We are a school robotics team, and each season we build a robot for our own use in a ball-and-obstacle competition. This season we need a tracked robot that crosses the field's obstacles, picks up a ball and shoots it into a high goal.

1. One robot a year.
2. It drives at 2.5 m/s or more on flat carpet, and gets over ridges and walls up to 114 mm high.
3. Ready to travel, it passes under a bar 400 mm above the floor.
4. At the start of a match it measures no more than 860 mm in width or length, without bumpers.
5. It weighs no more than 54 kg without battery and bumpers. That is the league's limit.
6. It takes one foam ball, 254 mm across and 0.3 kg, off the floor ahead of it and shoots it into a goal 2.16 m up.
7. The shot's angle can be changed on the field, up to at least 50 degrees above level. Allow a working torque of 32 N m about the aiming axis.
8. Power comes from the league's 12 V battery, 181 x 167 x 76 mm and 5.8 kg, through a 120 A main breaker. One person changes the battery between matches without tools.
9. Compressed air, if used, is stored at 8.3 bar at most and used at 4.1 bar.
10. Matches are short and indoors, but rough: other robots hit it, and it drops off obstacles. Students must be able to change a worn running part at the event.
11. Stock, bought mechanical parts and outside work should stay under 5,000 euros. Motors and controls come from the league's list and are budgeted apart.
12. A small plate-and-bar machine shop makes the pieces. It can't weld aluminium, and one robot a year pays for no moulds or dies.

The designer's answer:

**What a match does to the machine**

I estimate 54 kg with the battery, so the weight is 54 x 9.81 = 530 N. For a drop off an obstacle I allow three times that, 1.6 kN, on one track pulley. For a wall hit I allow three times half the weight, 800 N, on one nose.

**Getting up a 114 mm wall**

The ground pulleys with their belt stand 93 mm high. A plain flat track would meet the wall with its top edge below the wall's and stop. So each belt also climbs at 36 degrees to a nose pulley whose axle is 257 mm from the front axle. The belt's underside there is 151 mm up, and a 114 mm wall meets the sloping run. Three level ground pulleys on a 470 mm wheelbase carry the rest, and acetal shoes back the belt between pulleys.

Each pulley runs between two plates. On a cantilevered 12 mm axle, 1.6 kN acting 56 mm from the inner plate gives 89 N m, or about 530 MPa. Held at both ends, the front axle sees about 100 MPa. Its two 6001 bearings take 0.8 kN each, against a static rating of about 2.4 kN.

The nose trusses hang on 10 mm pilots at the front axle and at a heel standoff 66 mm behind it. The pilots take the shear and the bolts only clamp. The wall hit, 151 mm above the front axle, puts 800 x 151 / 66 = 1.8 kN on the two heel pilots, about 15 MPa in the truss holes.

**Two motors a side**

At a friction coefficient of 1, a track slips at 265 N, which is 265 x 0.0414 = 11 N m at the pulley. One 2.41 N m motor through 7.98:1 stalls at 19 N m and would work at 57% of stall. Two work at 29%, so each side gets two.

The ratio is 60/17 x 52/23 = 7.98, then a 1:1 chain. At 5,330 rpm the belt runs at 2.9 m/s without load. At 2.5 m/s about 14% of the stall torque is left, roughly 250 N for both tracks before gear losses.

The two motor pinions sit on opposite sides of one wheel, so their side forces cancel. The hardest-worked pinion has 23 teeth of module 1.25. At stall it carries 17 N m / 14.4 mm = 1.18 kN, about 205 MPa at the tooth root, so the gears are C45 steel. Hardening of their teeth isn't in the model yet. At the rear pulley two 6 mm dowels carry 37 N m, the stall torque after gear losses, at 20 mm radius, 925 N each. Over 31 mm of acetal that is 5 MPa.

**Reaching the ball and still fitting under the bar**

A roller pulls the ball in. It needs to reach ahead of the noses to play and come back to travel. An arm pivoted at the towers would be 479 mm long. Under a 400 mm bar it could lift only about 14 degrees, which leaves the robot 907 mm long against 860 allowed. So the arms slide level on ball-bearing drawer slides, 152 mm out and back.

Two 3/4 inch cylinders push them with 2 x 285 mm² x 0.41 MPa = 234 N. Drawn in, the arms butt on the towers, which take a knock on the roller. The roller's underside is 230 mm up, so it squeezes a ball on the floor by 24 mm. Its surface runs at 5.2 m/s, faster than the robot drives.

**Throwing it**

Four 102 mm flywheels on two shafts grip the ball from both sides. The rims are 151 mm apart. The launcher's two plates have slots 200 mm wide. At the plates' inner faces the ball is 203 mm across, so the slot edges carry it. A cylinder with 127 mm of stroke brings the ball's centre to within 5 mm of the wheel axes.

From 55 degrees the ball must rise about 1.6 m, which takes some 6.8 m/s. The rims reach 33 m/s unloaded, which leaves plenty for slip and longer shots.

The plates are 6 mm polycarbonate. Aluminium of that thickness weighs 2.25 times as much, all of it hanging on the aiming drive.

**Aiming, holding and landing**

Raised to 55 degrees, the flywheel shafts stand 633 mm high, so the launcher must come down to travel. It swings from 13 degrees below level to 55 above. On the lower stop its lower wheels meet a ball on the floor at its equator.

An air cylinder holds only its end positions. A plain gearmotor needs a brake against the launcher's weight, about 6 kg at 0.2 m, or 12 N m. A self-locking worm gearmotor needs none. It gives 11 N m, and 54:18 teeth make that 33 N m at 60 degrees a second. The 12 mm steel hex shaft sees 32,000 / (0.19 x 12³) = 97 MPa.

A pin in a slot of the wheel, 35 mm from the axis, stops both ends. In a 3 g landing it would take 36 N m / 0.035 m, about 1 kN. Two rubber-tipped feet therefore rest on the front tube 365 mm ahead of the axis, where the same blow is about 100 N.

**A frame without welds, most plates from one sheet**

The budget settles the plate. Side plates, trusses, uprights, rail bars, gearbox plates and tilt plates are all 6 mm 6061, so they nest on one sheet in one laser order. Mixed thicknesses would save some weight, but the limit doesn't demand it. Bearing seats and threads are machined afterwards.

Steel blind rivets join the towers and rear posts to the side plates. Square plugs inside the front tube and gussets on the rear tube take the screws that hold each track module to the tray.

Shafts are sawn from 12 mm hex bar, some with turned ends, so the gears, wheels and collars on them need no keyways. Axles and standoffs are turned. Pulley halves are turned from acetal rod, with milled tooth gaps. Launcher plates and ground shoes are routed. Nothing needs a mould or die.

Motors, belts, chains, bearings, slides, flywheels, air parts and controls are bought.

**Air, wires and the battery**

The 0.8 l tank gives 0.8 x (8.3 - 4.1) = 3.4 l of free air above working pressure, about four intake strokes out and back without the compressor. Coiled hoses and a coiled motor lead follow the intake. Everything for the launcher crosses in slack bows near the tilt axis, and only one air tube is among it.

The battery lies flat at the rear under a buckled strap. It lifts over the rear tube and comes out backwards.

**Building and opening it**

The tray and cross tubes come first, then the two track modules, built on the bench as far as the axles. Pulleys and belt slide on together from outside, the chain is joined, and the outer plates close them in. A worn belt comes off the same way: the clip on the drive shaft, the outer plates and the chain come off first, and the gearbox stays closed. Boards go in while the bay is open, then the launcher, intake, air parts, wires and battery.

**Check against the brief**

1. One a year: met.
2. Speed: 2.9 m/s unloaded; 2.5 m/s under load is to be tested. Walls: to be tested. The mass lies well back, and I expect it to crawl over about 90 mm and to need a run-up for 114 mm. If that fails, the battery or other mass must move forward.
3. Bar: rigid parts reach 374 mm at the camera and hoses about 385 mm. Two cable-tie tails stand up to 400 mm; the target is missed until they are cut short.
4. Size: met, 776 mm wide and 771 mm long, or 774 mm with the nose axles fully forward. The drive shaft stubs stand 21 mm outside the trusses, and bumpers must clear them.
5. Mass: met by estimate, 48 kg; to be weighed.
6. Pick-up and goal: to be tested. The drawn-in roller lets go of the ball about 46 mm before the flywheels touch it, and must throw it across. If the ball stalls there, the roller has to draw in further.
7. Angle: met, 55 degrees. Torque: 33 N m before tooth losses against 32, so there is almost nothing in hand. To be tested; if it falls short, it needs a smaller tilt pinion or a stronger gearmotor.
8. Battery: met, no tool, and a 120 A main breaker takes all its current. It passes the motor ends with only 1.5 mm a side; the tolerances of battery and motors are still to be added up.
9. Air: met, 8.3 and 4.1 bar. The stop leaves air stored, and a hand cock vents it.
10. Rough use: to be tested. The boards are uncovered, and only shields keep dust out of the bearings. A cover for the boards must be added. Belts and pulleys come off from outside.
11. Cost: not costed; stock, bought parts and outside work have yet to be priced against 5,000 euros. The shared plate thickness, hex bar and catalogue running parts serve it.
12. Shop: met as to welds, moulds and dies, with none needed. Open is who cuts the gear teeth and broaches the hex bores, the shop or an outside firm; settle it before release.

design.py (build123d, millimetres) builds the pieces and their assembly, and ends with product, the parts list, where each made piece names the folder of its shop programs. Part 1 of 4:

FILE: design.py
"""Tracked FRC competition robot: two tracks, a sliding roller intake and a tilting flywheel launcher.

x runs across, y to the rear, z up; the lower front axle lies at y = 0. Pairs of numbers on side plates are (y, z).
Sizes called _X are distances from the centre plane. On the launcher, u runs to the rear and w up from the tilt axis.
"""
from contextlib import contextmanager
from math import acos, atan2, cos, degrees, dist, pi, radians, sin, sqrt, tan

from build123d import *


def polar(radius, angle, about=(0, 0)):
    return (about[0] + radius * cos(radians(angle)), about[1] + radius * sin(radians(angle)))


def heading(start, end):
    return degrees(atan2(end[1] - start[1], end[0] - start[0]))


# Stock and standard parts
PLATE, SHEET, WALL, TUBE_CORNER = 6, 3, 3, 0.5
HEX, HEX_BORE, HEX_MOUTH = 12, 12.06, 14.6
CLEAR = {3: 3.4, 4: 4.5, 5: 5.5, 6: 6.6}
UNF_10, UNF_QUARTER, UNF_FIVE_SIXTEENTHS, UNF_FIVE_EIGHTHS = 4.83, 6.35, 7.94, 15.88  # #10-32, 1/4-28, 5/16-24 and 5/8-18
PITCH = {3: 0.5, 4: 0.7, 5: 0.8, 6: 1, UNF_10: 0.794, UNF_QUARTER: 0.907, UNF_FIVE_SIXTEENTHS: 1.058, UNF_FIVE_EIGHTHS: 1.411}
RIVET_D, RIVET_HOLE = 4.8, 4.9  # blind rivets, ISO 15977 in aluminium and ISO 15979 in steel
RIVET_NUT_HOLE, RIVET_NUT_SEAT, RIVET_NUT_HEAD = 6.1, 7, 0.5  # M4 blind rivet nut, its reduced head sunk flush
BEARING_SEAT, BEARING_W = 28, 8  # 6001 and the flanged hex-bore bearing
SMALL_SEAT, SMALL_W, JOURNAL = 22, 6, 10  # F6900
BEARING_FLANGE = 1.5
PRESS, PLASTIC_PRESS = 0.02, 0.08  # interference of bearing seats and dowel holes in aluminium, and of seats in plastics
END_FLOAT = 0.3  # keeps the tolerances of a stack from loading its bearings
COLLAR_D, COLLAR_W, LAND_D, LAND = 26, 9, 17.5, 0.5
CIRCLIP_GROOVE, CIRCLIP_SLOT, CIRCLIP_T, CIRCLIP_D = 9, 1.15, 1.1, 18.5  # DIN 6799 E-clip
DOWEL_D, DOWEL_L, PULLEY_DOWEL_L = 6, 12, 50  # ISO 2338
END_THREAD = 12  # depth of the threads in standoffs, bars and posts
LEAD_IN = 0.5
PORT_D, PORT_PITCH, PORT_DEPTH = 10.29, 0.941, 5  # 1/8 NPT

# Track modules
INNER_X, PLATE_GAP = 264, 85
OUTER_X = INNER_X + PLATE + PLATE_GAP
BELT_X, BELT_W, BELT_TEETH = 301, 50, 168  # T10 belt
PULLEY_TEETH, PULLEY_R, PULLEY_PITCH_R, BELT_BACK_R, BELT_OUTER_R = 26, 40.45, 41.4, 42.5, 46.5
GUIDE_W, GUIDE_H, GROOVE_W, GROOVE_R = 14, 6, 15, 33
TOOTH_GAP_DEPTH, TOOTH_GAP_FLOOR, TOOTH_GAP_FLANK, TOOTH_GAP_CORNER = 2.9, 4.6, 25, 1.6
PULLEY_BORE, PULLEY_CIRCLE = 22, 40
WHEELBASE = 470
FRONT_AXLE, MIDDLE_AXLE, REAR_AXLE = [(k * WHEELBASE / 2, BELT_OUTER_R) for k in range(3)]
TRUSS_LENGTH, TRUSS_ANGLE, TRUSS_R = 257, 36, 26
NOSE_AXLE = polar(TRUSS_LENGTH, 180 - TRUSS_ANGLE, FRONT_AXLE)
AXLE_D, AXLE_SHOULDER_D, STANDOFF_D = 12, 16, 12
PILOT_D, PILOT_PLAY, PILOT_SHORT = 10, 0.05, 0.5  # pilots in reamed holes take the shear, and their bolts only clamp
PLATE_OUTLINE = [(-18, 28), (516, 28), (516, 128), (58, 128), (-18, 52)]
PLATE_WINDOWS = [
    [(44, 54), (78, 54), (78, 100)], [(140, 54), (163, 54), (163, 105), (140, 105)],
    [(173, 54), (215, 54), (173, 100)], [(183, 105), (229, 105), (229, 57)], [(241, 105), (287, 105), (241, 57)], [(255, 54), (297, 54), (297, 100)],
    [(418, 56), (452, 56), (418, 99)], [(424, 105), (462, 105), (462, 59)]]
ROW_START, ROW_PITCH, ROW_HOLES, TOP_ROW, BOTTOM_ROW = 78, 25.4, 17, 115, 41
ROW = [ROW_START + k * ROW_PITCH for k in range(ROW_HOLES)]
TRUSS_HEEL, HEEL_R = (66, BOTTOM_ROW), 13  # each truss is pinned here and at the front axle
STRUT_HEAD, STRUT_W, STRUT_END = (-165, 268), 25, 13
STRUT_ANGLE = heading(TRUSS_HEEL, STRUT_HEAD)
STRUT_KNEE, STRUT_NECK = polar(50, STRUT_ANGLE, TRUSS_HEEL), polar(-28, STRUT_ANGLE, STRUT_HEAD)
LONG_STANDOFFS = [(ROW[0], TOP_ROW), (ROW[14], TOP_ROW), (ROW[4], BOTTOM_ROW), (ROW[9], BOTTOM_ROW)]
SHORT_STANDOFFS = [(ROW[4], TOP_ROW), (ROW[7], TOP_ROW)]  # these also clamp the upright
SHOE_SCREWS = [(96 + 10 * k, 59 - 10 * k) for k in range(3)]
SHOE_W, SHOE_SOLE = 20, 11
SHOE_OUTLINE = [(92, SHOE_SOLE), (150, SHOE_SOLE), (166, 28), (108, 67), (86, 67), (80, 26)]
REAR_SHOE_OUTLINE = [(322, SHOE_SOLE), (412, SHOE_SOLE), (428, 20), (418, 50), (322, 50), (304, 20)]
REAR_SHOE_SCREWS = [(ROW[10], BOTTOM_ROW), (ROW[13], BOTTOM_ROW)]  # driven from inside
# Along the truss from the front axle, and square to it
TRUSS_STANDOFFS = [(98, 18), (145, 18), (197, 18)]
TRUSS_HOLES = [(53, 18), (53, -18), (152, -18)]
TRUSS_WINDOWS, TRUSS_WINDOW_EDGES = [(24, 47), (60, 95), (110, 145), (158, 181), (210, 238)], (-12, 10)
TENSION_TRAVEL, JACK_XS, JACK_L = 8, (286, 357), 80  # a jack screw at each end of the nose axle
BAR_T, BAR_UNDERSIDE, TENSION_BAR, TENSION_BAR_W, TENSION_SCREWS, SHOE_BAR = 12, -22, 188, 30, (-17, -7), 102
NUT_RELIEF, NUT_ROOM = 7, 0.5  # a notch in one window reaches past the tension bar's face: the outer jack screw's nut turns in it
SHOE_BAR_PIN = (SHOE_BAR, BAR_UNDERSIDE + BAR_T / 2)
NOSE_SHOE_ENDS, NOSE_SHOE_W, NOSE_SHOE_T, NOSE_SHOE_RAMP = (50, 216), 30, 12, 30
SUNK_D, SUNK_BELOW = 11.2, 0.3  # head of an ISO 10642 M5 screw, and how far it lies under the shoe's face

# Drive gearboxes and chains
CHAIN_PITCH, CHAIN_LINKS, SPROCKET_TEETH, CHAIN_X, SPROCKET_W = 9.525, 44, 20, 285, 5.2  # 06B
CHAIN_SPAN, CHAIN_ANGLE = (CHAIN_LINKS - SPROCKET_TEETH) / 2 * CHAIN_PITCH, 168
OUTPUT = polar(CHAIN_SPAN, CHAIN_ANGLE, REAR_AXLE)
MODULE, BACKLASH, MOTOR_PINION, CLUSTER_WHEEL, CLUSTER_PINION, OUTPUT_WHEEL = 1.25, 0.1, 17, 60, 23, 52
CLUSTER = polar(MODULE * (CLUSTER_PINION + OUTPUT_WHEEL) / 2, 136, OUTPUT)
MOTOR_ANGLES = {"upper": 43, "lower": 223}
MOTORS = {name: polar(MODULE * (MOTOR_PINION + CLUSTER_WHEEL) / 2, angle, CLUSTER) for name, angle in MOTOR_ANGLES.items()}
MOTOR_D, MOTOR_L, MOTOR_PILOT, MOTOR_SHAFT, MOTOR_SHAFT_L, MOTOR_KEY, MOTOR_SCREWS = 63.5, 110, 19.05, 8, 35, 2, 50.8  # CIM motor face
MOTOR_PLATE_X, FIRST_STAGE_X, FIRST_STAGE_W, SECOND_STAGE_W, HUB_D, HUB_L = 202, 219, 10, 14, 24, 9
GEARBOX_GAP = INNER_X - MOTOR_PLATE_X - PLATE
GUARD_SCREWS = [(402, 46), (322, 46)]
GEARBOX_STANDOFFS = [(402, 98), *GUARD_SCREWS, (272, 115)]
GUARD_OUTLINE = [(314, 36), (440, 8), (492, 8), (514, 34), (514, 62), (440, 62), (420, 54), (314, 54)]
SPROCKET_FACE_X, PULLEY_HUB_D, HUB_SPIGOT = CHAIN_X + SPROCKET_W / 2, 50, 7.5
STUB_X, ENCODER_H, ENCODER_SCREWS = 388, 12, 36
ENCODER_MAGNET_L, ENCODER_POCKET = 6, (10, 2.5)  # half of each magnet stands out of its steel shaft, which would short its field

# Frame
TRAY_Z, TRAY_T, CROSS_TUBE = 31, 4, 25
DECK = TRAY_Z + TRAY_T
TOWER, TOWER_Y, TOWER_TOP = 75, 100, 341
TOWER_X = INNER_X - TOWER / 2
CROSS_TUBES = {"Front tube": TOWER_Y - CROSS_TUBE / 2, "Rear tube": PLATE_OUTLINE[1][0] - CROSS_TUBE / 2}
CROSS_TUBE_Z = DECK + CROSS_TUBE / 2
SCRIBE_OFFSET, SCRIBE_R, SCRIBE_DEPTH = 4.5, 1.5, 0.7
TRAY_RIVETS = (-150, -50, 50, 150)
PLUG_L, PLUG_SQUARE, PLUG_SCREW, TOWER_BOLTS, KEY_HOLE = 80, 18, 45, (26, 64), 12  # screws from the front tube's end
PLUG_AT = (TOWER_Y - WALL - PLUG_SQUARE / 2, DECK + WALL + PLUG_SQUARE / 2)  # in the lower rear corner of the bore
GUSSET_L, GUSSET_H, GUSSET_T, GUSSET_FOOT_SCREWS, GUSSET_THREAD = 80, 60, 15, (20, 55), 16
GUSSET_Y, GUSSET_Z = PLATE_OUTLINE[1][0] - GUSSET_T / 2, DECK + CROSS_TUBE + GUSSET_H / 2
GUSSET_SCREWS = [(GUSSET_Y, 85), (GUSSET_Y, 110)]
TOWER_RIVETS = [(116, 46), (154, 46), (116, TOP_ROW)]
UPRIGHT_RIVETS = [(154, TOP_ROW), (150, 256)]
RAIL_RIVETS = [(120, 244), (120, 268)]
POST_Y, POST_DEEP, POST_W, POST_BOTTOM, POST_TOP = 450, 50, 25, 62, 213
POST_RIVETS = [(461, TOP_ROW), (489, TOP_ROW), (471, 73), (489, 73)]
POST_BOLTS, POST_SLEEVE = [(468, 202), (468, 177), (486, 146)], 8
UPRIGHT_OUTLINE = [(138, 103), (266, 103), (266, 130), (367, 150), (367, 300), (337, 330), (138, 330)]
UPRIGHT_SCREW = (331, 243)

# Intake
ROLLER_Y, ROLLER_Z, ROLLER_D, ROLLER_WALL, ROLLER_FROM, ROLLER_TO, ROLLER_SHAFT_X = -227, 256, 50, 2, -198, 212, 306
TAPE_T, TAPE_BANDS, ROLLER_PLUG_L, ROLLER_RECESS = 0.8, 20, 20, 14
RAIL_FRONT, RAIL_REAR, RAIL_H = -198, 345, 50
SLIDE_FRONT, SLIDE_L, SLIDE_H, SLIDE_T, SLIDE_STEEL = -175, 250, 45, 12.7, 1.2  # 45 mm drawer slide; its middle member is left out
SLIDE_FIXED_SCREWS, SLIDE_MOVING_SCREWS, ACCESS_D = (-95, -10, 65), (-75, -30, 45), 9
KEEPER, KEEPER_L, KEEPER_OFFSET, KEEPER_SCREWS = 14, 90, 33, (30, 80)
ARM_W, ARM_H, ARM_FRONT = 25, 50, -249
ARM_REAR = TOWER_Y  # drawn in, the arms butt on the towers, which take a knock on the roller
ARM_X = INNER_X - SLIDE_T - ARM_W / 2
BEARING_PLATE_REAR, BEARING_PLATE_SCREWS = -180, [(y, ROLLER_Z + z) for y in (-242, -188) for z in (-17, 17)]
CYLINDER_Z, CYLINDER_Y, BRACKET_FOOT, BRACKET_TOP, BRACKET_SCREWS, BEND_R = 302, -172, 44, 317, (-156, -138), 3
CYLINDER_DEAD, CYLINDER_NOSE, CYLINDER_PORT, CYLINDER_HOLE, ROD_THREAD = 60, 15, 12, 16.5, 13  # inch round-body cylinders, 5/8-18 mounts
INTAKE_STROKE, PUSHER_STROKE = 152.4, 127  # 6 and 5 inches
CYLINDERS = {  # bore, barrel, end caps, rod, stroke, rear stud, rod's tip beyond the front shoulder
    "Intake": (19.05, 20.6, 22, UNF_QUARTER, INTAKE_STROKE, 13, 40),
    "Pusher": (27, 28.4, 30, UNF_FIVE_SIXTEENTHS, PUSHER_STROKE, 0, 35)}
COUPLER_D, COUPLER_L, COUPLER_STUD, SOCKET_HOLE = 22, 28, 13, 22
HTD_TEETH, HTD_PITCH, HTD_FLANGE_D = 20, 5, 36  # HTD 5M
ROLLER_BELT_SPAN, ROLLER_BELT_W, ROLLER_BELT_X, ROLLER_PULLEY_W = 100, 9, ARM_X + 1.5, 14.7
ANGLE_BOX, ANGLE_BOX_ENDS, ANGLE_CAN, SHAFT_HOLE = 36, (-31, 45), 57, 17  # the roller's gearmotor lies along the arm, clear of the ball
GEARMOTOR_SQUARE, GEARMOTOR_BOX, GEARMOTOR_D, GEARMOTOR_CAN, GEARMOTOR_SCREWS = 44.5, 50, 44, 66, 50.8

# Launcher
# 13 degrees below level to 55 above. On the lower stop the lower flywheels meet a 254 mm ball on the floor at its equator and the
# lower plate scoops it; the launcher also travels there, with its two buffers on the front tube, which takes a landing
TILT_AXIS, TILT_RANGE = (430, 208), (-10, 58)
NOSE_DOWN = 3
LOWER_W, POST_L = -20, 153
UPPER_W = LOWER_W + PLATE + POST_L
BALL_W = LOWER_W + PLATE + POST_L / 2
FLY_X, FLY_U, FLY_D, FLY_W, FLY_SPREAD, FLY_SHAFT = 126.5, -410, 101.6, 32, 100, (-73, 156)
FLY_BELT_W, FLY_BELT_SPAN, FLY_BELT_LEVEL, FLY_MOTOR_X = 15, 225, -43.5, 140
FLY_PULLEY_HUB, FLY_OUTPUT, ROLLER_OUTPUT, TILT_OUTPUT = 6, 44, 21, 32  # the last three: lengths of the gearmotors' shafts
FLY_MOTOR = (FLY_MOTOR_X, FLY_U + sqrt(FLY_BELT_SPAN ** 2 - (FLY_MOTOR_X - FLY_X) ** 2))
BALL_SLOT, BALL_SEAT_U, LAUNCHER_X, LAUNCHER_TAIL_X, LAUNCHER_TAIL_U = 100, -278, 165, 140, 40
LAUNCHER_POSTS, POST_CAP = [(129, -343), (140, -238), (129, -46)], 14
LAUNCHER_FOOT_U, LAUNCHER_FOOT_L, BUFFER_D, BUFFER_H, BUFFER_STUD = -365, 33, 16, 15, 10  # a foot ahead of each front post, inside the flywheel belt's loop
(BLOCK_X, BLOCK_POST_U), BLOCK_W, BLOCK_FRONT, BLOCK_REAR, BLOCK_SCREWS = LAUNCHER_POSTS[-1], 20, -60, 34, 48  # the block takes in the rear post's foot
BLOCK_H = -2 * (LOWER_W + PLATE)
BULKHEAD_U, BULKHEAD_W, BULKHEAD_T, BULKHEAD_SCREWS, BULKHEAD_RECESS = -104, 40, 10, 26, 31
PADDLE_D, PADDLE_L, PADDLE_T, PADDLE_BOSS, PADDLE_THREAD = 70, 20, 8, 22, 8  # it brings the ball's centre to the flywheels
LAUNCHER_WINDOW, LAUNCHER_WINDOW_U = (190, 60), -8  # cable way and lightening
# Tilt drive
TILT_MODULE, TILT_WHEEL, TILT_PINION, TILT_GEAR_X, TILT_GEAR_W, TILT_MOTOR_X = 2, 54, 18, 211, 12, 198
TILT_MOTOR = polar(TILT_MODULE * (TILT_WHEEL + TILT_PINION) / 2, 290, TILT_AXIS)
PIVOT_X = INNER_X - POST_W - PLATE
STOP_R, STOP_ANGLE, STOP_D = 35, 270, 10
TILT_SPACERS = [polar(STOP_R, STOP_ANGLE, TILT_AXIS), (420, 116), (490, 116)]
WORM_SCREWS = [polar(25, angle, TILT_MOTOR) for angle in (30, 150, 270)]
MAGNET_R, MAGNET_ANGLE, MAGNET_D, MAGNET_SEAT, MAGNET_T, LIMIT_SCREWS = 42, 165, 6, 6.1, 3, 14
LIMIT_ANGLES = [MAGNET_ANGLE - end for end in TILT_RANGE]

# Air and electrics
TANK_D, TANK_L, TANK_X, TANK_Y, TANK_Z = 68, 302, 320, 119, 297
CLIP_YS, CLIP_L, CLIP_WALL, CLIP_MOUTH, CLIP_SCREWS = (175, 305), 46, 5, 60, 24
REGULATOR, REGULATOR_FLANGE_X, REGULATOR_NECK = (66, 174), 248, 30
REGULATOR_BRACKET_H, REGULATOR_BRACKET_L, REGULATOR_RIVETS = 42, 50, (208, 228)
CAMERA_X, CAMERA_SCREWS = 217, (318, 332)
# Places on the tray (x, y) and on the uprights (y, z), each with its screws about that place
ON_TRAY = {
    "Distribution panel": ((-28, 225), [(x, y) for x in (-48, 48) for y in (-88, 88)]),
    "Robot controller": ((102, 178), [(x, y) for x in (-66, 66) for y in (-64, 64)]),
    "Pneumatics module": ((-222, 215), [(0, -28), (0, 28)]),
    "Voltage regulator": ((222, 215), [(0, -28), (0, 28)]),
    "Intake valve": ((-176, 145), [(0, -33), (0, 33)]),
    "Switch block": ((-124, 192), [(-21, 0), (21, 0)]),
    "Compressor": ((162, 462), [(x, y) for x in (-56, 56) for y in (-18, 18)]),
}
FOOT_T = 6  # thickness of the boards' and valves' feet under a screw
BATTERY, BATTERY_Y = (181, 167, 76), 407  # 18 Ah block, lying on its side with the terminals to the rear
STRAP_Y, STRAP_W, STRAP_T, BUCKLE = 385, 25, 1.2, (49, 31, 8)
ANCHOR_X, ANCHOR_W, ANCHOR_FOOT, ANCHOR_H = BATTERY[0] / 2 + 2, 40, 28, 32  # also the side stops
ANCHOR_RIVETS, ANCHOR_SLOT, ANCHOR_SLOT_Z = [(18, -11), (18, 11)], (STRAP_W + 4, 4), 20
STOP_ANGLE_SIDE, STOP_ANGLE_L, STOP_ANGLE_X, STOP_ANGLE_RIVETS = 25, 50, 55, 32
BATTERY_FRONT = BATTERY_Y - BATTERY[1] / 2 - 2  # room for the longest battery
CONNECTOR, SOCKET_SCREWS = (-145, 412), (-32, -16)  # on the tray, sheltered by the rear tube; the socket's screws from there
DRIVER_YS, DRIVER_Z, DRIVER_SCREWS = (205, 243, 281, 319), 188, 58
RADIO, RADIO_SCREWS, LAMP, LAMP_SCREWS = (310, 290), 84, (212, 300), 40
BREAKER, BREAKER_SCREWS = (315, 306), [(-30, 15), (30, -15)]  # at the top of the left wall, open from above
MANIFOLD, MANIFOLD_SCREWS = (300, 190), 76  # outside the right wall
PUSHER_VALVE, BALL_SENSOR, BALL_SENSOR_SCREWS = (40, -68), (0, -160), 22  # on the launcher's plates (x, u)

CENTRED_UP, CENTRED_DOWN = (Align.CENTER, Align.CENTER, Align.MIN), (Align.CENTER, Align.CENTER, Align.MAX)


# Features that many pieces share

def facing(point, way, x_way=None):
    """A place at point whose z axis points the given way."""
    return Plane(origin=point, x_dir=x_way, z_dir=way).location


def holes(d, centres):
    with Locations(*centres):
        Circle(d / 2, mode=Mode.SUBTRACT)


def drilled(d, depth, mouths):
    """Holes that go in against the z axis of each mouth."""
    with Locations(*mouths):
        Cylinder(d / 2, depth, align=CENTRED_DOWN, mode=Mode.SUBTRACT)


def drill_points(d, floor, mouths):
    with Locations(*[mouth * Pos(0, 0, -floor) for mouth in mouths]):
        Cone(0, d / 2, d / 2 / tan(radians(59)), align=CENTRED_DOWN, mode=Mode.SUBTRACT)


def tapped(d, depth, mouths):
    """Blind threads, drilled three pitches deeper, with the drill's point."""
    core, floor = d - PITCH[d], depth + 3 * PITCH[d]
    drilled(d, depth, mouths)
    drilled(core, floor, mouths)
    drill_points(core, floor, mouths)


def countersunk(d, mouths):
    """A 90 degree lead-in that is d across at each mouth."""
    with Locations(*mouths):
        Cone(d / 2 - 2, d / 2, 2, align=CENTRED_DOWN, mode=Mode.SUBTRACT)


def both_faces(thickness, at=(0, 0)):
    return [Pos(*at, thickness), facing((*at, 0), (0, 0, -1))]


def seats(d, centres, thickness=PLATE):
    """Bearing seats through a plate, with a lead-in on both faces."""
    drilled(d - PRESS, thickness, [Pos(*centre, thickness) for centre in centres])
    countersunk(d - PRESS + 2 * LEAD_IN, [mouth for centre in centres for mouth in both_faces(thickness, centre)])


def disc(d, z0, z1, at=(0, 0), mode=Mode.ADD):
    with Locations((*at, z0)):
        Cylinder(d / 2, z1 - z0, align=CENTRED_UP, mode=mode)


def block(w, l, z0, z1, at=(0, 0), mode=Mode.ADD):
    with Locations((*at, z0)):
        Box(w, l, z1 - z0, align=CENTRED_UP, mode=mode)


def hexagon(across_flats, z0, z1, mode=Mode.ADD):
    """A hexagonal prism with corners on the x axis and flats facing y."""
    with BuildSketch(Plane.XY.offset(z0)) as section:
        RegularPolygon(across_flats / 2, 6, major_radius=False)
    extrude(section.sketch, z1 - z0, mode=mode)


def turned(profile, mode=Mode.ADD):
    """A solid of revolution about z through (radius, z) corners."""
    with BuildSketch(Plane.XZ) as section:
        Polygon(*profile, align=None)
    revolve(section.sketch, Axis.Z, mode=mode)


def rounded(corners, radius):
    """A face through the corners, each rounded."""
    area = sum(a[0] * b[1] - a[1] * b[0] for a, b in zip(corners, corners[1:] + corners[:1]))
    with BuildSketch() as face:
        Polygon(*(corners if area > 0 else corners[::-1]), align=None)
        if radius:
            fillet(face.vertices(), radius)
    return face.sketch


def wraps(circles):
    """Centre, radius, first angle and angle of wrap for a band that runs anticlockwise round (centre, radius) circles."""
    leaves = [heading(a, b) - degrees(acos((r - s) / dist(a, b))) for (a, r), (b, s) in zip(circles, circles[1:] + circles[:1])]
    return [(centre, r, leaves[k - 1], (leaves[k] - leaves[k - 1]) % 360) for k, (centre, r) in enumerate(circles)]


def wrapped(circles):
    """The face inside such a band."""
    arcs = wraps(circles)
    with BuildSketch() as face:
        with BuildLine():
            for (centre, r, start, turn), (next_centre, next_r, _, _) in zip(arcs, arcs[1:] + arcs[:1]):
                CenterArc(centre, r, start, turn)
                Line(polar(r, start + turn, centre), polar(next_r, start + turn, next_centre))
        make_face()
    return face.sketch


class Run:
    """The pitch line of a belt or chain round equal wheels, measured from where it meets the first."""

    def __init__(self, centres, radius):
        self.arcs, self.radius = wraps([(centre, radius) for centre in centres]), radius
        self.spans = [dist(a, b) for a, b in zip(centres, centres[1:] + centres[:1])]
        self.length = sum(self.spans) + 2 * pi * radius

    def meets(self, wheel):
        return sum(self.spans[:wheel]) + sum(radians(arc[3]) * self.radius for arc in self.arcs[:wheel])

    def point(self, along, outward=0):
        along %= self.length
        for (centre, r, start, turn), span in zip(self.arcs, self.spans):
            if along <= radians(turn) * r:
                return polar(r + outward, start + degrees(along / r), centre)
            along -= radians(turn) * r
            if along <= span + 1e-6:
                return polar(along, start + turn + 90, polar(r + outward, start + turn, centre))
            along -= span

    def toothed(self, count, form, first=0):
        """The outline of count equal teeth, each through (along, outward) corners."""
        return [self.point(first + k * self.length / count + along, outward) for k in range(count) for along, outward in form]


def gear_face(module, teeth):
    """Involute teeth of 20 degrees with a tooth on the x axis."""
    pitch_r = module * teeth / 2
    base_r, tip_r, root_r = pitch_r * cos(radians(20)), pitch_r + module, pitch_r - 1.25 * module

    def half_tooth(r):
        pressure = acos(min(base_r / r, 1))
        return degrees((pi * module / 2 - BACKLASH) / (2 * pitch_r) + tan(radians(20)) - radians(20) - tan(pressure) + pressure)

    low_r = max(base_r, root_r + 0.3 * module)
    toe = half_tooth(low_r) + degrees(0.2 * module / root_r)
    with BuildLine() as tooth:
        for way in (-1, 1):
            Line(polar(root_r, way * toe), polar(low_r, way * half_tooth(low_r)))
            ThreePointArc(*[polar(r, way * half_tooth(r)) for r in (low_r, pitch_r, tip_r)])
        Line(polar(tip_r, -half_tooth(tip_r)), polar(tip_r, half_tooth(tip_r)))
        Line(polar(root_r, toe), polar(root_r, 360 / teeth - toe))
    face = Face(Wire([edge.rotate(Axis.Z, 360 * k / teeth) for k in range(teeth) for edge in tooth.edges()]))
    return face if face.normal_at().Z > 0 else -face


def box_section(w, h):
    with BuildSketch() as section:
        RectangleRounded(w, h, TUBE_CORNER)
        Rectangle(w - 2 * WALL, h - 2 * WALL, mode=Mode.SUBTRACT)
    return section.sketch


def on_truss(point):
    """(y, z) of a point given along the truss and square to it."""
    return polar(point[1], 90 - TRUSS_ANGLE, polar(point[0], 180 - TRUSS_ANGLE, FRONT_AXLE))


def pair(centre, spacing, angle=0):
    return [polar(way * spacing / 2, angle, centre) for way in (-1, 1)]


def both_sides(points):
    return [(side * x, y) for side in (-1, 1) for x, y in points]


# Side plates: drawn in (y, z), with the thickness along their own z

def side_plate_face(screws, others):
    """Outline, windows and hole rows of both side plates; the rows leave out what would crowd another hole."""
    pilots = [FRONT_AXLE, TRUSS_HEEL, REAR_AXLE]
    screws = [*LONG_STANDOFFS, *SHORT_STANDOFFS, STRUT_KNEE, *screws]
    taken = [*pilots, MIDDLE_AXLE, *screws, *others]
    rows = [(y, z) for y in ROW for z in (TOP_ROW, BOTTOM_ROW) if min(dist((y, z), p) for p in taken) > 12 and dist((y, z), OUTPUT) > 23]
    with BuildSketch() as face:
        add(rounded(PLATE_OUTLINE, 6))
        for window in PLATE_WINDOWS:
            add(rounded(window, 3), mode=Mode.SUBTRACT)
        holes(CLEAR[5], screws + rows)
        holes(CLEAR[6], [MIDDLE_AXLE])
        holes(PILOT_D, pilots)
    return face.sketch


def make_outer_plate():
    with BuildPart() as plate:
        with BuildSketch():
            add(side_plate_face([(y, z) for y in (322, 398) for z in (70, 96)], SHOE_SCREWS + REAR_SHOE_SCREWS))
            holes(CLEAR[4], SHOE_SCREWS)
            holes(5, REAR_SHOE_SCREWS)
        extrude(amount=PLATE)
        seats(BEARING_SEAT, [OUTPUT])
    return plate.part


def make_inner_plate():
    rivets = [*TOWER_RIVETS, UPRIGHT_RIVETS[0], *POST_RIVETS]
    with BuildPart() as plate:
        with BuildSketch():
            add(side_plate_face(GEARBOX_STANDOFFS, [*rivets, PLUG_AT, (ROW[10], TOP_ROW)]))
            holes(RIVET_HOLE, rivets)
            holes(CLEAR[6], [PLUG_AT, *GUSSET_SCREWS])
        extrude(amount=PLATE)
        seats(BEARING_SEAT, [OUTPUT])
        seats(SMALL_SEAT, [CLUSTER])
    return plate.part


TENSION_BAR_SCREWS = [(TENSION_BAR, t) for t in TENSION_SCREWS]


def make_nose_truss():
    low, high = TRUSS_WINDOW_EDGES
    with BuildPart() as truss:
        with BuildSketch():
            add(wrapped([(NOSE_AXLE, TRUSS_R), (FRONT_AXLE, TRUSS_R)]))
            add(wrapped([(FRONT_AXLE, TRUSS_R - 4), (TRUSS_HEEL, HEEL_R)]))
            for start, end in TRUSS_WINDOWS:
                add(rounded([on_truss(p) for p in ((start, low), (end, low), (end, high), (start, high))], 4), mode=Mode.SUBTRACT)
            with Locations(on_truss((TENSION_BAR - BAR_T / 2 + NUT_ROOM - NUT_RELIEF / 2, 0))):
                RectangleRounded(NUT_RELIEF, NUT_RELIEF, 1, rotation=-TRUSS_ANGLE, mode=Mode.SUBTRACT)
            holes(CLEAR[5], [on_truss(p) for p in TRUSS_STANDOFFS + TRUSS_HOLES + TENSION_BAR_SCREWS])
            holes(PILOT_D, [FRONT_AXLE, TRUSS_HEEL])
            holes(DOWEL_D + 0.03, [on_truss(SHOE_BAR_PIN)])
            with Locations(NOSE_AXLE):
                SlotCenterToCenter(TENSION_TRAVEL, CLEAR[6], rotation=-TRUSS_ANGLE, mode=Mode.SUBTRACT)
        extrude(amount=PLATE)
    return truss.part


def make_strut():
    top = polar(STRUT_END, STRUT_ANGLE, STRUT_HEAD)
    with BuildPart() as strut:
        with BuildSketch() as face:
            add(rounded(pair(STRUT_KNEE, STRUT_W, STRUT_ANGLE + 90) + pair(top, STRUT_W, STRUT_ANGLE - 90), 0))
            fillet(face.vertices().sort_by(Axis.Y)[-2:], 2)
            with Locations(STRUT_KNEE):
                Circle(STRUT_W / 2)
            holes(CLEAR[5], [STRUT_KNEE, STRUT_NECK, STRUT_HEAD])
        extrude(amount=PLATE)
    return strut.part


def make_chain_guard():
    """A skid beside the chain, which reaches 4 mm lower than it."""
    with BuildPart() as guard:
        with BuildSketch():
            add(rounded(GUARD_OUTLINE, 6))
            holes(CLEAR[5], GUARD_SCREWS)
            holes(PILOT_D, [REAR_AXLE])
        extrude(amount=PLATE)
    return guard.part


def make_rail_bar():
    ear = KEEPER_OFFSET + KEEPER / 2
    half = [(RAIL_FRONT, RAIL_H / 2), (TOWER_Y - KEEPER_L, RAIL_H / 2), (TOWER_Y - KEEPER_L, ear), (TOWER_Y, ear), (TOWER_Y, RAIL_H / 2), (RAIL_REAR, RAIL_H / 2)]
    with BuildPart() as bar:
        with BuildSketch():
            add(rounded([(y, ROLLER_Z - z) for y, z in half] + [(y, ROLLER_Z + z) for y, z in half[::-1]], 3))
            holes(4, [(y, ROLLER_Z) for y in SLIDE_FIXED_SCREWS])
            holes(5, [STRUT_HEAD, STRUT_NECK, UPRIGHT_SCREW])
            holes(ACCESS_D, [(y, ROLLER_Z) for y in SLIDE_MOVING_SCREWS])
            holes(CLEAR[4], [(y, ROLLER_Z + z) for y in KEEPER_SCREWS for z in (-KEEPER_OFFSET, KEEPER_OFFSET)])
            holes(RIVET_HOLE, [*RAIL_RIVETS, UPRIGHT_RIVETS[1]])
        extrude(amount=PLATE)
    return bar.part


def upright(fittings):
    with BuildPart() as panel:
        with BuildSketch():
            add(rounded(UPRIGHT_OUTLINE, 6))
            holes(CLEAR[5], [*SHORT_STANDOFFS, UPRIGHT_SCREW])
            holes(RIVET_HOLE, UPRIGHT_RIVETS)
            holes(4, fittings + [p for y in DRIVER_YS for p in pair((y, DRIVER_Z), DRIVER_SCREWS, 90)])
        extrude(amount=PLATE)
    return panel.part


def make_left_upright():
    return upright([p for y in CLIP_YS for p in pair((y, TANK_Z), CLIP_SCREWS, 90)] + [(BREAKER[0] + y, BREAKER[1] + z) for y, z in BREAKER_SCREWS])


def make_right_upright():
    return upright(pair(RADIO, RADIO_SCREWS) + pair(LAMP, LAMP_SCREWS) + pair(MANIFOLD, MANIFOLD_SCREWS))


def make_motor_plate():
    a, b, c, d = GEARBOX_STANDOFFS
    with BuildPart() as plate:
        with BuildSketch():
            add(wrapped([(MOTORS["lower"], 34), (c, 10), (b, 10), (a, 10), (MOTORS["upper"], 34), (d, 10)]))
            holes(MOTOR_PILOT + 0.25, MOTORS.values())
            holes(CLEAR[5], GEARBOX_STANDOFFS + [p for name, centre in MOTORS.items() for p in pair(centre, MOTOR_SCREWS, MOTOR_ANGLES[name] + 90)])
            holes(3, pair(OUTPUT, ENCODER_SCREWS, 45))
        extrude(amount=PLATE)
        seats(SMALL_SEAT, [OUTPUT, CLUSTER])
    return plate.part


def limit_screws():
    return [p for angle in LIMIT_ANGLES for p in pair(polar(MAGNET_R, angle, TILT_AXIS), LIMIT_SCREWS, angle + 90)]


def make_left_pivot_plate():
    switches = [polar(MAGNET_R, angle, TILT_AXIS) for angle in LIMIT_ANGLES]
    with BuildPart() as plate:
        with BuildSketch():
            add(wrapped([(TILT_SPACERS[1], 10), (TILT_SPACERS[2], 10), (POST_BOLTS[0], 16), (switches[1], 15), (switches[0], 15)]))
            holes(5, POST_BOLTS + TILT_SPACERS)
            holes(CLEAR[3], limit_screws())
        extrude(amount=PLATE)
        seats(SMALL_SEAT, [TILT_AXIS])
    return plate.part


def make_right_pivot_plate():
    with BuildPart() as plate:
        with BuildSketch():
            add(wrapped([(POST_BOLTS[2], 12), (POST_BOLTS[0], 16), (TILT_AXIS, 26)]))
            holes(5, POST_BOLTS)
            holes(3, pair(TILT_AXIS, ENCODER_SCREWS, 90))
        extrude(amount=PLATE)
        seats(SMALL_SEAT, [TILT_AXIS])
    return plate.part


def make_tilt_motor_plate():
    with BuildPart() as plate:
        with BuildSketch():
            add(wrapped([(TILT_SPACERS[1], 9), (WORM_SCREWS[2], 10), (TILT_SPACERS[2], 9), (WORM_SCREWS[0], 12), (TILT_SPACERS[0], 9)]))
            holes(20, [TILT_MOTOR])
            holes(CLEAR[5], TILT_SPACERS + WORM_SCREWS)
        extrude(amount=PLATE)
    return plate.part


def make_bearing_plate():
    with BuildPart() as plate:
        with BuildSketch():
            add(rounded([(y, ROLLER_Z + z * ARM_H / 2) for y, z in ((ARM_FRONT, -1), (BEARING_PLATE_REAR, -1), (BEARING_PLATE_REAR, 1), (ARM_FRONT, 1))], 3))
            holes(CLEAR[3], BEARING_PLATE_SCREWS)
        extrude(amount=SHEET)
        seats(BEARING_SEAT, [(ROLLER_Y, ROLLER_Z)], SHEET)
    return plate.part


def ground_shoe(outline, hole_d, screws):
    """Backs the belt between two ground pulleys when an obstacle pushes it up."""
    with BuildPart() as shoe:
        with BuildSketch():
            add(rounded(outline, 6))
            holes(hole_d, screws)
        extrude(amount=SHOE_W)
    return shoe.part


def make_track_shoe():
    return ground_shoe(SHOE_OUTLINE, 4, SHOE_SCREWS)


def make_rear_shoe():
    return ground_shoe(REAR_SHOE_OUTLINE, CLEAR[5], REAR_SHOE_SCREWS)


NOSE_SHOE_RUN = NOSE_SHOE_T / tan(radians(NOSE_SHOE_RAMP))
NOSE_SHOE_MOUTHS = [facing((s, NOSE_SHOE_T / 2, 0), (0, 1, 0)) for s in (SHOE_BAR, TENSION_BAR)]


def make_nose_shoe():
    """Backs the guide rib on the sloping run. x runs along the truss, and the face toward the belt is +y."""
    (start, end), half, mouth_r = NOSE_SHOE_ENDS, NOSE_SHOE_T / 2, SUNK_D / 2 + SUNK_BELOW
    with BuildPart() as shoe:
        with BuildSketch():
            Polygon((start, -half), (end, -half), (end - NOSE_SHOE_RUN, half), (start + NOSE_SHOE_RUN, half), align=None)
        extrude(amount=NOSE_SHOE_W / 2, both=True)
        drilled(CLEAR[5], NOSE_SHOE_T, NOSE_SHOE_MOUTHS)
        with Locations(*NOSE_SHOE_MOUTHS):
            Cone(0, mouth_r, mouth_r, align=CENTRED_DOWN, mode=Mode.SUBTRACT)
    return shoe.part


# Frame

def battery_stop_rivets():
    return pair((STOP_ANGLE_X, BATTERY_FRONT - 15), STOP_ANGLE_RIVETS)


def anchor_rivets():
    return both_sides([(ANCHOR_X + x, STRAP_Y + y) for x, y in ANCHOR_RIVETS])


def gusset_foot_screws():
    return both_sides([(INNER_X - x, GUSSET_Y) for x in GUSSET_FOOT_SCREWS])


def plug_screws():
    return both_sides([(INNER_X - PLUG_SCREW, PLUG_AT[0])])


def make_tray():
    front, rear = CROSS_TUBES["Front tube"] - CROSS_TUBE / 2, CROSS_TUBES["Rear tube"] + CROSS_TUBE / 2
    with BuildPart() as tray:
        with BuildSketch():
            with Locations((0, (front + rear) / 2)):
                RectangleRounded(2 * INNER_X, rear - front, 4)
            holes(RIVET_HOLE, [(x, y) for x in TRAY_RIVETS for y in CROSS_TUBES.values()] + battery_stop_rivets() + anchor_rivets())
            holes(CLEAR[5], plug_screws() + gusset_foot_screws())
            holes(4, [(x + dx, y + dy) for (x, y), screws in ON_TRAY.values() for dx, dy in screws])
            holes(3, [(CONNECTOR[0], CONNECTOR[1] + y) for y in SOCKET_SCREWS])
        extrude(amount=TRAY_T)
    return tray.part


def cross_tube(name):
    """Along x about its own middle."""
    under = lambda points: [facing((x, y - CROSS_TUBES[name], -CROSS_TUBE / 2), (0, 0, -1)) for x, y in points]
    with BuildPart() as tube:
        extrude(Plane.YZ * box_section(CROSS_TUBE, CROSS_TUBE), INNER_X, both=True)
        drilled(RIVET_HOLE, WALL, under([(x, CROSS_TUBES[name]) for x in TRAY_RIVETS]))
        if name == "Front tube":
            drilled(CLEAR[5], WALL, under(plug_screws()))
            drilled(CLEAR[6], WALL, [facing((x, CROSS_TUBE / 2, z - CROSS_TUBE_Z), (0, 1, 0)) for x, z in both_sides([(INNER_X - x, PLUG_AT[1]) for x in TOWER_BOLTS])])
            with Locations(*[(0, -CROSS_TUBE / 2 - SCRIBE_R + SCRIBE_DEPTH, z) for z in (-SCRIBE_OFFSET, SCRIBE_OFFSET)]):  # two scribe grooves along the front face
                Cylinder(SCRIBE_R, 2 * INNER_X, rotation=(0, 90, 0), mode=Mode.SUBTRACT)
        else:
            drilled(POST_SLEEVE + 0.1, CROSS_TUBE, under(gusset_foot_screws()))
    return tube.part


def make_front_tube():
    return cross_tube("Front tube")


def make_rear_tube():
    return cross_tube("Rear tube")


def make_tube_plug():
    """The nut for the side plate's screw, the tower's two bolts and the tray's screw."""
    with BuildPart() as plug:
        block(PLUG_SQUARE, PLUG_SQUARE, -PLUG_L, 0)
        tapped(6, END_THREAD, [Pos(0, 0, 0)])
        drilled(5, PLUG_SQUARE, [facing((0, PLUG_SQUARE / 2, -PLUG_SCREW), (0, 1, 0))])
        drilled(6, PLUG_SQUARE, [facing((PLUG_SQUARE / 2, 0, -x), (1, 0, 0)) for x in TOWER_BOLTS])
    return plug.part


def make_gusset():
    """Stands on the rear tube with its tall edge, x = 0, against the side plate."""
    half = GUSSET_H / 2
    with BuildPart() as gusset:
        with BuildSketch():
            Polygon((0, -half), (GUSSET_L, -half), (GUSSET_L - GUSSET_H, half), (0, half), align=None)
        extrude(amount=GUSSET_T / 2, both=True)
        tapped(5, END_THREAD, [facing((x, -half, 0), (0, -1, 0)) for x in GUSSET_FOOT_SCREWS])
        tapped(6, GUSSET_THREAD, [facing((0, z - GUSSET_Z, 0), (-1, 0, 0)) for _, z in GUSSET_SCREWS])
    return gusset.part


def tower(side):
    """Upright about its own centre line, with heights from the floor."""
    middle = TOWER_Y + TOWER / 2
    front = lambda x, z: facing((side * (x - TOWER_X), -TOWER / 2, z), (0, -1, 0))
    rear = lambda x, z: facing((side * (x - TOWER_X), TOWER / 2, z), (0, 1, 0))
    with BuildPart() as tube:
        extrude(Plane.XY.offset(DECK) * box_section(TOWER, TOWER), TOWER_TOP - DECK)
        drilled(RIVET_HOLE, WALL, [facing((side * TOWER / 2, y - middle, z), (side, 0, 0)) for y, z in TOWER_RIVETS + UPRIGHT_RIVETS + RAIL_RIVETS])
        drilled(CLEAR[6], WALL, [front(ARM_X, CYLINDER_Z)] + [front(INNER_X - x, PLUG_AT[1]) for x in TOWER_BOLTS])
        drilled(SOCKET_HOLE, WALL, [rear(ARM_X, CYLINDER_Z)])  # for the socket on the coupler's nut
        drilled(KEY_HOLE, WALL, [rear(INNER_X - x, PLUG_AT[1]) for x in TOWER_BOLTS])  # for the bolts and their key
        if side > 0:
            drilled(RIVET_HOLE, WALL, [front(x, REGULATOR[1]) for x in REGULATOR_RIVETS])
            drilled(CLEAR[4], WALL, [front(CAMERA_X, z) for z in CAMERA_SCREWS])
    return tube.part


def make_left_tower():
    return tower(-1)


def make_right_tower():
    return tower(1)


def make_rear_post():
    mouths = lambda points: [facing((POST_W / 2, y - POST_Y - POST_DEEP / 2, z), (1, 0, 0)) for y, z in points]
    with BuildPart() as tube:
        extrude(Plane.XY.offset(POST_BOTTOM) * box_section(POST_W, POST_DEEP), POST_TOP - POST_BOTTOM)
        drilled(RIVET_HOLE, POST_W, mouths(POST_RIVETS))
        drilled(POST_SLEEVE + 0.1, POST_W, mouths(POST_BOLTS))
    return tube.part


def make_slide_keeper():
    """Lies along y from the tower's face forward, with its threads across."""
    with BuildPart() as bar:
        with Locations((0, TOWER_Y - KEEPER_L / 2, 0)):
            Box(KEEPER, KEEPER_L, KEEPER)
        drilled(4, KEEPER, [facing((KEEPER / 2, y, 0), (1, 0, 0)) for y in KEEPER_SCREWS])
    return bar.part


# Turned pieces, along z from 0

def rod_profile(d, z0, z1, bore=0):
    r = d / 2
    return [(bore / 2, z0), (r - LEAD_IN, z0), (r, z0 + LEAD_IN), (r, z1 - LEAD_IN), (r - LEAD_IN, z1), (bore / 2, z1)]


def standoff(length):
    with BuildPart() as rod:
        turned(rod_profile(STANDOFF_D, 0, length))
        tapped(5, END_THREAD, both_faces(length))
    return rod.part


def make_long_standoff():
    return standoff(PLATE_GAP)


def make_short_standoff():
    return standoff(PLATE_GAP - PLATE)


def make_gearbox_standoff():
    return standoff(GEARBOX_GAP)


def make_launcher_foot():
    return standoff(LAUNCHER_FOOT_L)


TRUSS_X, TWO_PLATES = INNER_X + 2 * PLATE, 2 * PLATE - PILOT_SHORT
AXLES = {  # from, shoulder for the inner bearing, to, and the lengths of the pilots beyond each end
    "Front axle": (TRUSS_X, BELT_X, OUTER_X, TWO_PLATES, TWO_PLATES),
    "Ground axle": (INNER_X + PLATE, BELT_X, OUTER_X, 0, 0),
    "Rear axle": (TRUSS_X, CHAIN_X, OUTER_X, TWO_PLATES, PLATE - PILOT_SHORT),
    "Nose axle": (TRUSS_X, BELT_X, OUTER_X + PLATE, 0, 0),
    "Heel standoff": (TRUSS_X, None, OUTER_X, TWO_PLATES, TWO_PLATES),
}
AXLE_THREAD, AXLE_PLAY = 22, 0.02


def axle_ends(name):
    """(radius, z) corners from the lower tip up to the full diameter, and from there to the upper tip."""
    start, shoulder, end, below, above = AXLES[name]
    length, pilot, full_r = end - start, PILOT_D - PILOT_PLAY, AXLE_SHOULDER_D / 2
    top_d = AXLE_D - AXLE_PLAY if shoulder else AXLE_SHOULDER_D
    lower = rod_profile(pilot, -below, 0)[1:3] + [(pilot / 2, 0), (full_r, 0)] if below else rod_profile(AXLE_SHOULDER_D, 0, length)[1:3]
    journal = [(full_r, shoulder - start), (top_d / 2, shoulder - start)] if shoulder else []
    upper = [(top_d / 2, length), (pilot / 2, length)] + rod_profile(pilot, length, length + above)[3:5] if above else rod_profile(top_d, 0, length)[3:5]
    return lower, journal + upper


def axle(name):
    lower, upper = axle_ends(name)
    bottom, top = lower[0][1], upper[-1][1]
    with BuildPart() as rod:
        turned([(0, bottom), *lower, *upper, (0, top)])
        tapped(6, AXLE_THREAD, [Pos(0, 0, bottom) * mouth for mouth in both_faces(top - bottom)])
    return rod.part


def make_ground_axle():
    return axle("Ground axle")


def make_front_axle():
    return axle("Front axle")


def make_rear_axle():
    return axle("Rear axle")


def make_heel_standoff():
    return axle("Heel standoff")


def make_nose_axle():
    return axle("Nose axle")


SLEEVES = {  # outside, bore, length
    "Axle spacer": (AXLE_SHOULDER_D, AXLE_D + 0.2, OUTER_X - BELT_X - BELT_W - END_FLOAT),
    "Nose spacer": (AXLE_SHOULDER_D, AXLE_D + 0.2, OUTER_X + PLATE - BELT_X - BELT_W - END_FLOAT),
    "Tilt spacer": (STOP_D, CLEAR[5], PIVOT_X - TILT_MOTOR_X - PLATE),
    "Post sleeve": (POST_SLEEVE, CLEAR[5], POST_W),  # carries a screw's pull across a rear post or the rear tube
}
SLEEVE_MOUTH = 0.6


def sleeve(name):
    outside, bore, length = SLEEVES[name]
    with BuildPart() as ring:
        turned(rod_profile(outside, 0, length, bore))
        countersunk(bore + SLEEVE_MOUTH, both_faces(length))
    return ring.part


def make_axle_spacer():
    return sleeve("Axle spacer")


def make_nose_spacer():
    return sleeve("Nose spacer")


def make_tilt_spacer():
    return sleeve("Tilt spacer")


def make_post_sleeve():
    return sleeve("Post sleeve")


PULLEY_SCREWS = pair((0, 0), PULLEY_CIRCLE, 45) + pair((0, 0), PULLEY_CIRCLE, 135)
PULLEY_DOWELS = pair((0, 0), PULLEY_CIRCLE)  # they line up the halves, and carry the sprocket's torque
SPROCKET_SCREWS = pair((0, 0), PULLEY_CIRCLE, 90)
HUB_W, HUB_SEAT = BELT_X - SPROCKET_FACE_X, BEARING_W - SPROCKET_W / 2


def make_sprocket_hub():
    """The sprocket lies on z = 0, centred by the bearing that stands out of the seat; the spigot is pressed into the pulley."""
    seat = (BEARING_SEAT - PRESS) / 2
    with BuildPart() as hub:
        turned([(PULLEY_BORE / 2, HUB_SEAT), (seat, HUB_SEAT), (seat, LEAD_IN), (seat + LEAD_IN, 0), *rod_profile(PULLEY_HUB_D, 0, HUB_W)[1:3], (PULLEY_HUB_D / 2, HUB_W),
                (BEARING_SEAT / 2, HUB_W), *rod_profile(BEARING_SEAT, 0, HUB_W + HUB_SPIGOT, PULLEY_BORE)[3:]])
        drilled(5, HUB_W, [Pos(*p, HUB_W) for p in PULLEY_SCREWS + SPROCKET_SCREWS])
        drilled(DOWEL_D - PRESS, HUB_W, [Pos(*p, HUB_W) for p in PULLEY_DOWELS])
    return hub.part


def cross_bar(width):
    """Spans the trusses along z. Its underside, toward the nose shoe, lies on y = 0."""
    block(BAR_T, width, 0, PLATE_GAP, (0, -width / 2))
    return facing((0, 0, BELT_X + BELT_W / 2 - TRUSS_X), (0, 1, 0))


def make_tension_bar():
    with BuildPart() as bar:
        tapped(5, END_THREAD, [cross_bar(TENSION_BAR_W)])
        tapped(5, END_THREAD, [mouth for t in TENSION_SCREWS for mouth in both_faces(PLATE_GAP, (0, BAR_UNDERSIDE - t))])
        drilled(5, BAR_T, [facing((BAR_T / 2, BAR_UNDERSIDE, x - TRUSS_X), (1, 0, 0)) for x in JACK_XS])
    return bar.part


PIN_HOLE_DEPTH = DOWEL_L - PLATE + 2


def make_shoe_bar():
    """Hangs in the trusses by a dowel at each end."""
    ends = both_faces(PLATE_GAP, (0, -BAR_T / 2))
    with BuildPart() as bar:
        drilled(5, BAR_T, [cross_bar(BAR_T)])
        drilled(DOWEL_D - PRESS, PIN_HOLE_DEPTH, ends)
        drill_points(DOWEL_D - PRESS, PIN_HOLE_DEPTH, ends)
    return bar.part

def tooth_gap():
    """One gap of a T10 pulley on the x axis, open past the rim."""
    floor, mouth = PULLEY_R - TOOTH_GAP_DEPTH, PULLEY_R + 3
    spread = TOOTH_GAP_FLOOR / 2 + (mouth - floor) * tan(radians(TOOTH_GAP_FLANK))
    with BuildSketch() as gap:
        Polygon((floor, -TOOTH_GAP_FLOOR / 2), (mouth, -spread), (mouth, spread), (floor, TOOTH_GAP_FLOOR / 2), align=None)
        fillet(gap.vertices().group_by(Axis.X)[0], TOOTH_GAP_CORNER)
    return gap.sketch


def make_pulley_half():
    """Joint face on z = 0. Two halves, back to back, leave a groove for the belt's guide rib."""
    width, seat = BELT_W / 2, (BEARING_SEAT - PLASTIC_PRESS) / 2
    with BuildPart() as half:
        turned([(PULLEY_BORE / 2, 0), (GROOVE_R, 0), (GROOVE_R, GROOVE_W / 2), (PULLEY_R, GROOVE_W / 2), (PULLEY_R, width), (seat + LEAD_IN, width),
                (seat, width - LEAD_IN), (seat, width - BEARING_W), (PULLEY_BORE / 2, width - BEARING_W)])
        with BuildSketch(Plane.XY.offset(GROOVE_W / 2)):
            with PolarLocations(0, PULLEY_TEETH):
                add(tooth_gap())
        extrude(amount=width, mode=Mode.SUBTRACT)
        drilled(CLEAR[5], width, [Pos(*p, width) for p in PULLEY_SCREWS])
        drilled(DOWEL_D - PRESS, width, [Pos(*p, width) for p in PULLEY_DOWELS])
    return half.part


# Gears: teeth from z = 0, the hub above them, its set screw facing +y

GEARS = {  # module, teeth, face width, hub diameter, hub length, set screw
    "Motor pinion": (MODULE, MOTOR_PINION, FIRST_STAGE_W, 17, 8, 4),
    "Cluster wheel": (MODULE, CLUSTER_WHEEL, FIRST_STAGE_W, HUB_D, HUB_L, 5),
    "Cluster pinion": (MODULE, CLUSTER_PINION, SECOND_STAGE_W + 2, HUB_D, HUB_L, 5),
    "Output wheel": (MODULE, OUTPUT_WHEEL, SECOND_STAGE_W, HUB_D, HUB_L, 5),
    "Tilt wheel": (TILT_MODULE, TILT_WHEEL, TILT_GEAR_W, 30, HUB_L, 5),
    "Tilt pinion": (TILT_MODULE, TILT_PINION, TILT_GEAR_W, HUB_D, HUB_L, 5),
}
PINION_BORE, PINION_MOUTH, KEYWAY_TO = MOTOR_SHAFT + 0.02, MOTOR_SHAFT + 1, 5  # DIN 6885, 2 mm key


def gear(name):
    module, teeth, width, hub_d, hub_l, screw = GEARS[name]
    with BuildPart() as wheel:
        extrude(gear_face(module, teeth), width)
        turned([(0, width), (hub_d / 2, width)] + rod_profile(hub_d, 0, width + hub_l)[3:])
        drilled(screw, hub_d / 2, [facing((0, hub_d / 2, width + hub_l / 2), (0, 1, 0))])
        if name == "Motor pinion":
            disc(PINION_BORE, 0, width + hub_l, mode=Mode.SUBTRACT)
            block(KEYWAY_TO, MOTOR_KEY, 0, width + hub_l, (KEYWAY_TO / 2, 0), Mode.SUBTRACT)
        else:
            hexagon(HEX_BORE, 0, width + hub_l, Mode.SUBTRACT)
        countersunk(PINION_MOUTH if name == "Motor pinion" else HEX_MOUTH, both_faces(width + hub_l))
    return wheel.part


def make_motor_pinion():
    return gear("Motor pinion")


def make_cluster_wheel():
    return gear("Cluster wheel")


def make_cluster_pinion():
    return gear("Cluster pinion")


def make_output_wheel():
    return gear("Output wheel")


def make_tilt_pinion():
    return gear("Tilt pinion")


STOP_SLOT_W, STOP_SHORT = STOP_D + 1.2, 0.8  # the slot's ends fall short by the pin's play, in degrees
STOP_SLOT = (STOP_ANGLE - NOSE_DOWN + TILT_RANGE[0] + STOP_SHORT, STOP_ANGLE - NOSE_DOWN + TILT_RANGE[1] - STOP_SHORT)
MAGNET_PLACE = polar(MAGNET_R, MAGNET_ANGLE - NOSE_DOWN)


def make_tilt_wheel():
    """The slot's ends meet the stop pin at both ends of the tilt; the magnet trips the limit switches."""
    with BuildPart() as wheel:
        add(gear("Tilt wheel"))
        with BuildSketch():
            with BuildLine(mode=Mode.PRIVATE) as path:
                CenterArc((0, 0), STOP_R, STOP_SLOT[0], STOP_SLOT[1] - STOP_SLOT[0])
            SlotArc(path.edge(), STOP_SLOT_W)
        extrude(amount=TILT_GEAR_W, mode=Mode.SUBTRACT)
        disc(MAGNET_SEAT, 0, MAGNET_T, MAGNET_PLACE, Mode.SUBTRACT)
    return wheel.part


# Hex shafts: the hexagon from z = 0 to its length, and round ends (diameter, length) beyond it

JOURNAL_END = (JOURNAL + 0.01, SMALL_W)
TILT_SHOULDER_X = PIVOT_X - BEARING_FLANGE - END_FLOAT
SHAFTS = {  # length, end below, end above
    "Output shaft": (STUB_X - MOTOR_PLATE_X - PLATE - BEARING_FLANGE, JOURNAL_END, None),
    "Cluster shaft": (GEARBOX_GAP - 2 * BEARING_FLANGE - END_FLOAT, JOURNAL_END, JOURNAL_END),
    "Tilt shaft": (2 * TILT_SHOULDER_X, JOURNAL_END, JOURNAL_END),
    "Flywheel shaft": (FLY_SHAFT[1] - FLY_SHAFT[0], None, None),
    "Roller shaft": (2 * ROLLER_SHAFT_X, None, None),
    "Launcher post": (POST_L, None, None),
    "Post cap": (POST_CAP, None, None),
}
CIRCLIP_AT = OUTER_X - MOTOR_PLATE_X + 2 * END_FLOAT  # on the output shaft, outside the outer plate's bearing
HEX_TIP = 1  # the corners of a plain end are chamfered down to the flats


def end_profile(journal):
    """(radius, distance beyond the hexagon) of one shaft end, from the hexagon's corners to the tip."""
    if not journal:
        return [(HEX / 2 + HEX_TIP, -HEX_TIP - 0.2), (HEX / 2 - 0.2, 0)]
    d, length = journal
    return [(HEX / 2 + HEX_TIP, 0), (d / 2, 0), (d / 2, length - LEAD_IN), (d / 2 - LEAD_IN, length)]


def shaft(name):
    length, below, above = SHAFTS[name]
    profile = [(r, -z) for r, z in end_profile(below)[::-1]] + [(r, length + z) for r, z in end_profile(above)]
    with BuildPart() as bar:
        hexagon(HEX, profile[0][1], profile[-1][1])
        turned([(0, profile[0][1]), *profile, (0, profile[-1][1])], Mode.INTERSECT)
        if name == "Launcher post":
            tapped(5, END_THREAD, both_faces(length))
        if name in ("Output shaft", "Tilt shaft"):  # seat for the encoder's magnet
            drilled(MAGNET_SEAT, MAGNET_T, [facing((0, 0, -SMALL_W), (0, 0, -1))])
        if name == "Output shaft":
            turned([(r, CIRCLIP_AT + z) for r, z in ((CIRCLIP_GROOVE / 2, 0), (HEX, 0), (HEX, CIRCLIP_SLOT), (CIRCLIP_GROOVE / 2, CIRCLIP_SLOT))], Mode.SUBTRACT)
        if name == "Post cap":
            disc(CLEAR[5], 0, length, mode=Mode.SUBTRACT)
    return bar.part


def make_output_shaft():
    return shaft("Output shaft")


def make_cluster_shaft():
    return shaft("Cluster shaft")


def make_tilt_shaft():
    return shaft("Tilt shaft")


def make_flywheel_shaft():
    return shaft("Flywheel shaft")


def make_roller_shaft():
    return shaft("Roller shaft")


def make_launcher_post():
    return shaft("Launcher post")


def make_post_cap():
    return shaft("Post cap")


# Intake

ROLLER_MOTOR_Y = ROLLER_Y + ROLLER_BELT_SPAN


def arm(side):
    """Along y about its own centre line. The left one holds the roller's belt."""
    wall = lambda way, y, z=ROLLER_Z: facing((way * side * ARM_W / 2, y, z - ROLLER_Z), (way * side, 0, 0))
    with BuildPart() as tube:
        extrude(Plane.XZ.offset(-ARM_FRONT) * box_section(ARM_W, ARM_H), ARM_REAR - ARM_FRONT, dir=(0, 1, 0))
        drilled(BEARING_SEAT - PRESS, WALL, [wall(-1, ROLLER_Y)])
        countersunk(BEARING_SEAT - PRESS + 2 * LEAD_IN, [wall(-1, ROLLER_Y)])
        drilled(BEARING_SEAT + 2, WALL, [wall(1, ROLLER_Y)])
        drilled(3, WALL, [wall(1, *p) for p in BEARING_PLATE_SCREWS] + [Pos(0, y, ARM_H / 2) for y in BRACKET_SCREWS])
        for d, depth in ((RIVET_NUT_HOLE, WALL), (RIVET_NUT_SEAT, RIVET_NUT_HEAD)):
            drilled(d, depth, [wall(1, y) for y in SLIDE_MOVING_SCREWS])
        if side < 0:
            screws = pair((ROLLER_MOTOR_Y, ROLLER_Z), GEARMOTOR_SCREWS)
            drilled(SHAFT_HOLE, WALL, [wall(way, ROLLER_MOTOR_Y) for way in (-1, 1)])  # for the motor's shaft and its end screw
            drilled(CLEAR[5], WALL, [wall(-1, *p) for p in screws])
            drilled(10.5, WALL, [wall(1, *p) for p in screws])  # for the key
    return tube.part


def make_left_arm():
    return arm(-1)


def make_right_arm():
    return arm(1)


def bent_section(corners, thickness, radius):
    """The section of a strip that follows its middle line through square bends."""
    with BuildSketch() as section:
        with BuildLine():
            FilletPolyline(*corners, radius=radius + thickness / 2)
            offset(amount=thickness / 2, side=Side.BOTH, kind=Kind.ARC)
        make_face()
        for end, inner in ((corners[0], corners[1]), (corners[-1], corners[-2])):
            with Locations(Pos(*end) * Rot(0, 0, heading(inner, end))):
                Rectangle(thickness, 2 * thickness, align=(Align.MIN, Align.CENTER), mode=Mode.SUBTRACT)
    return section.sketch
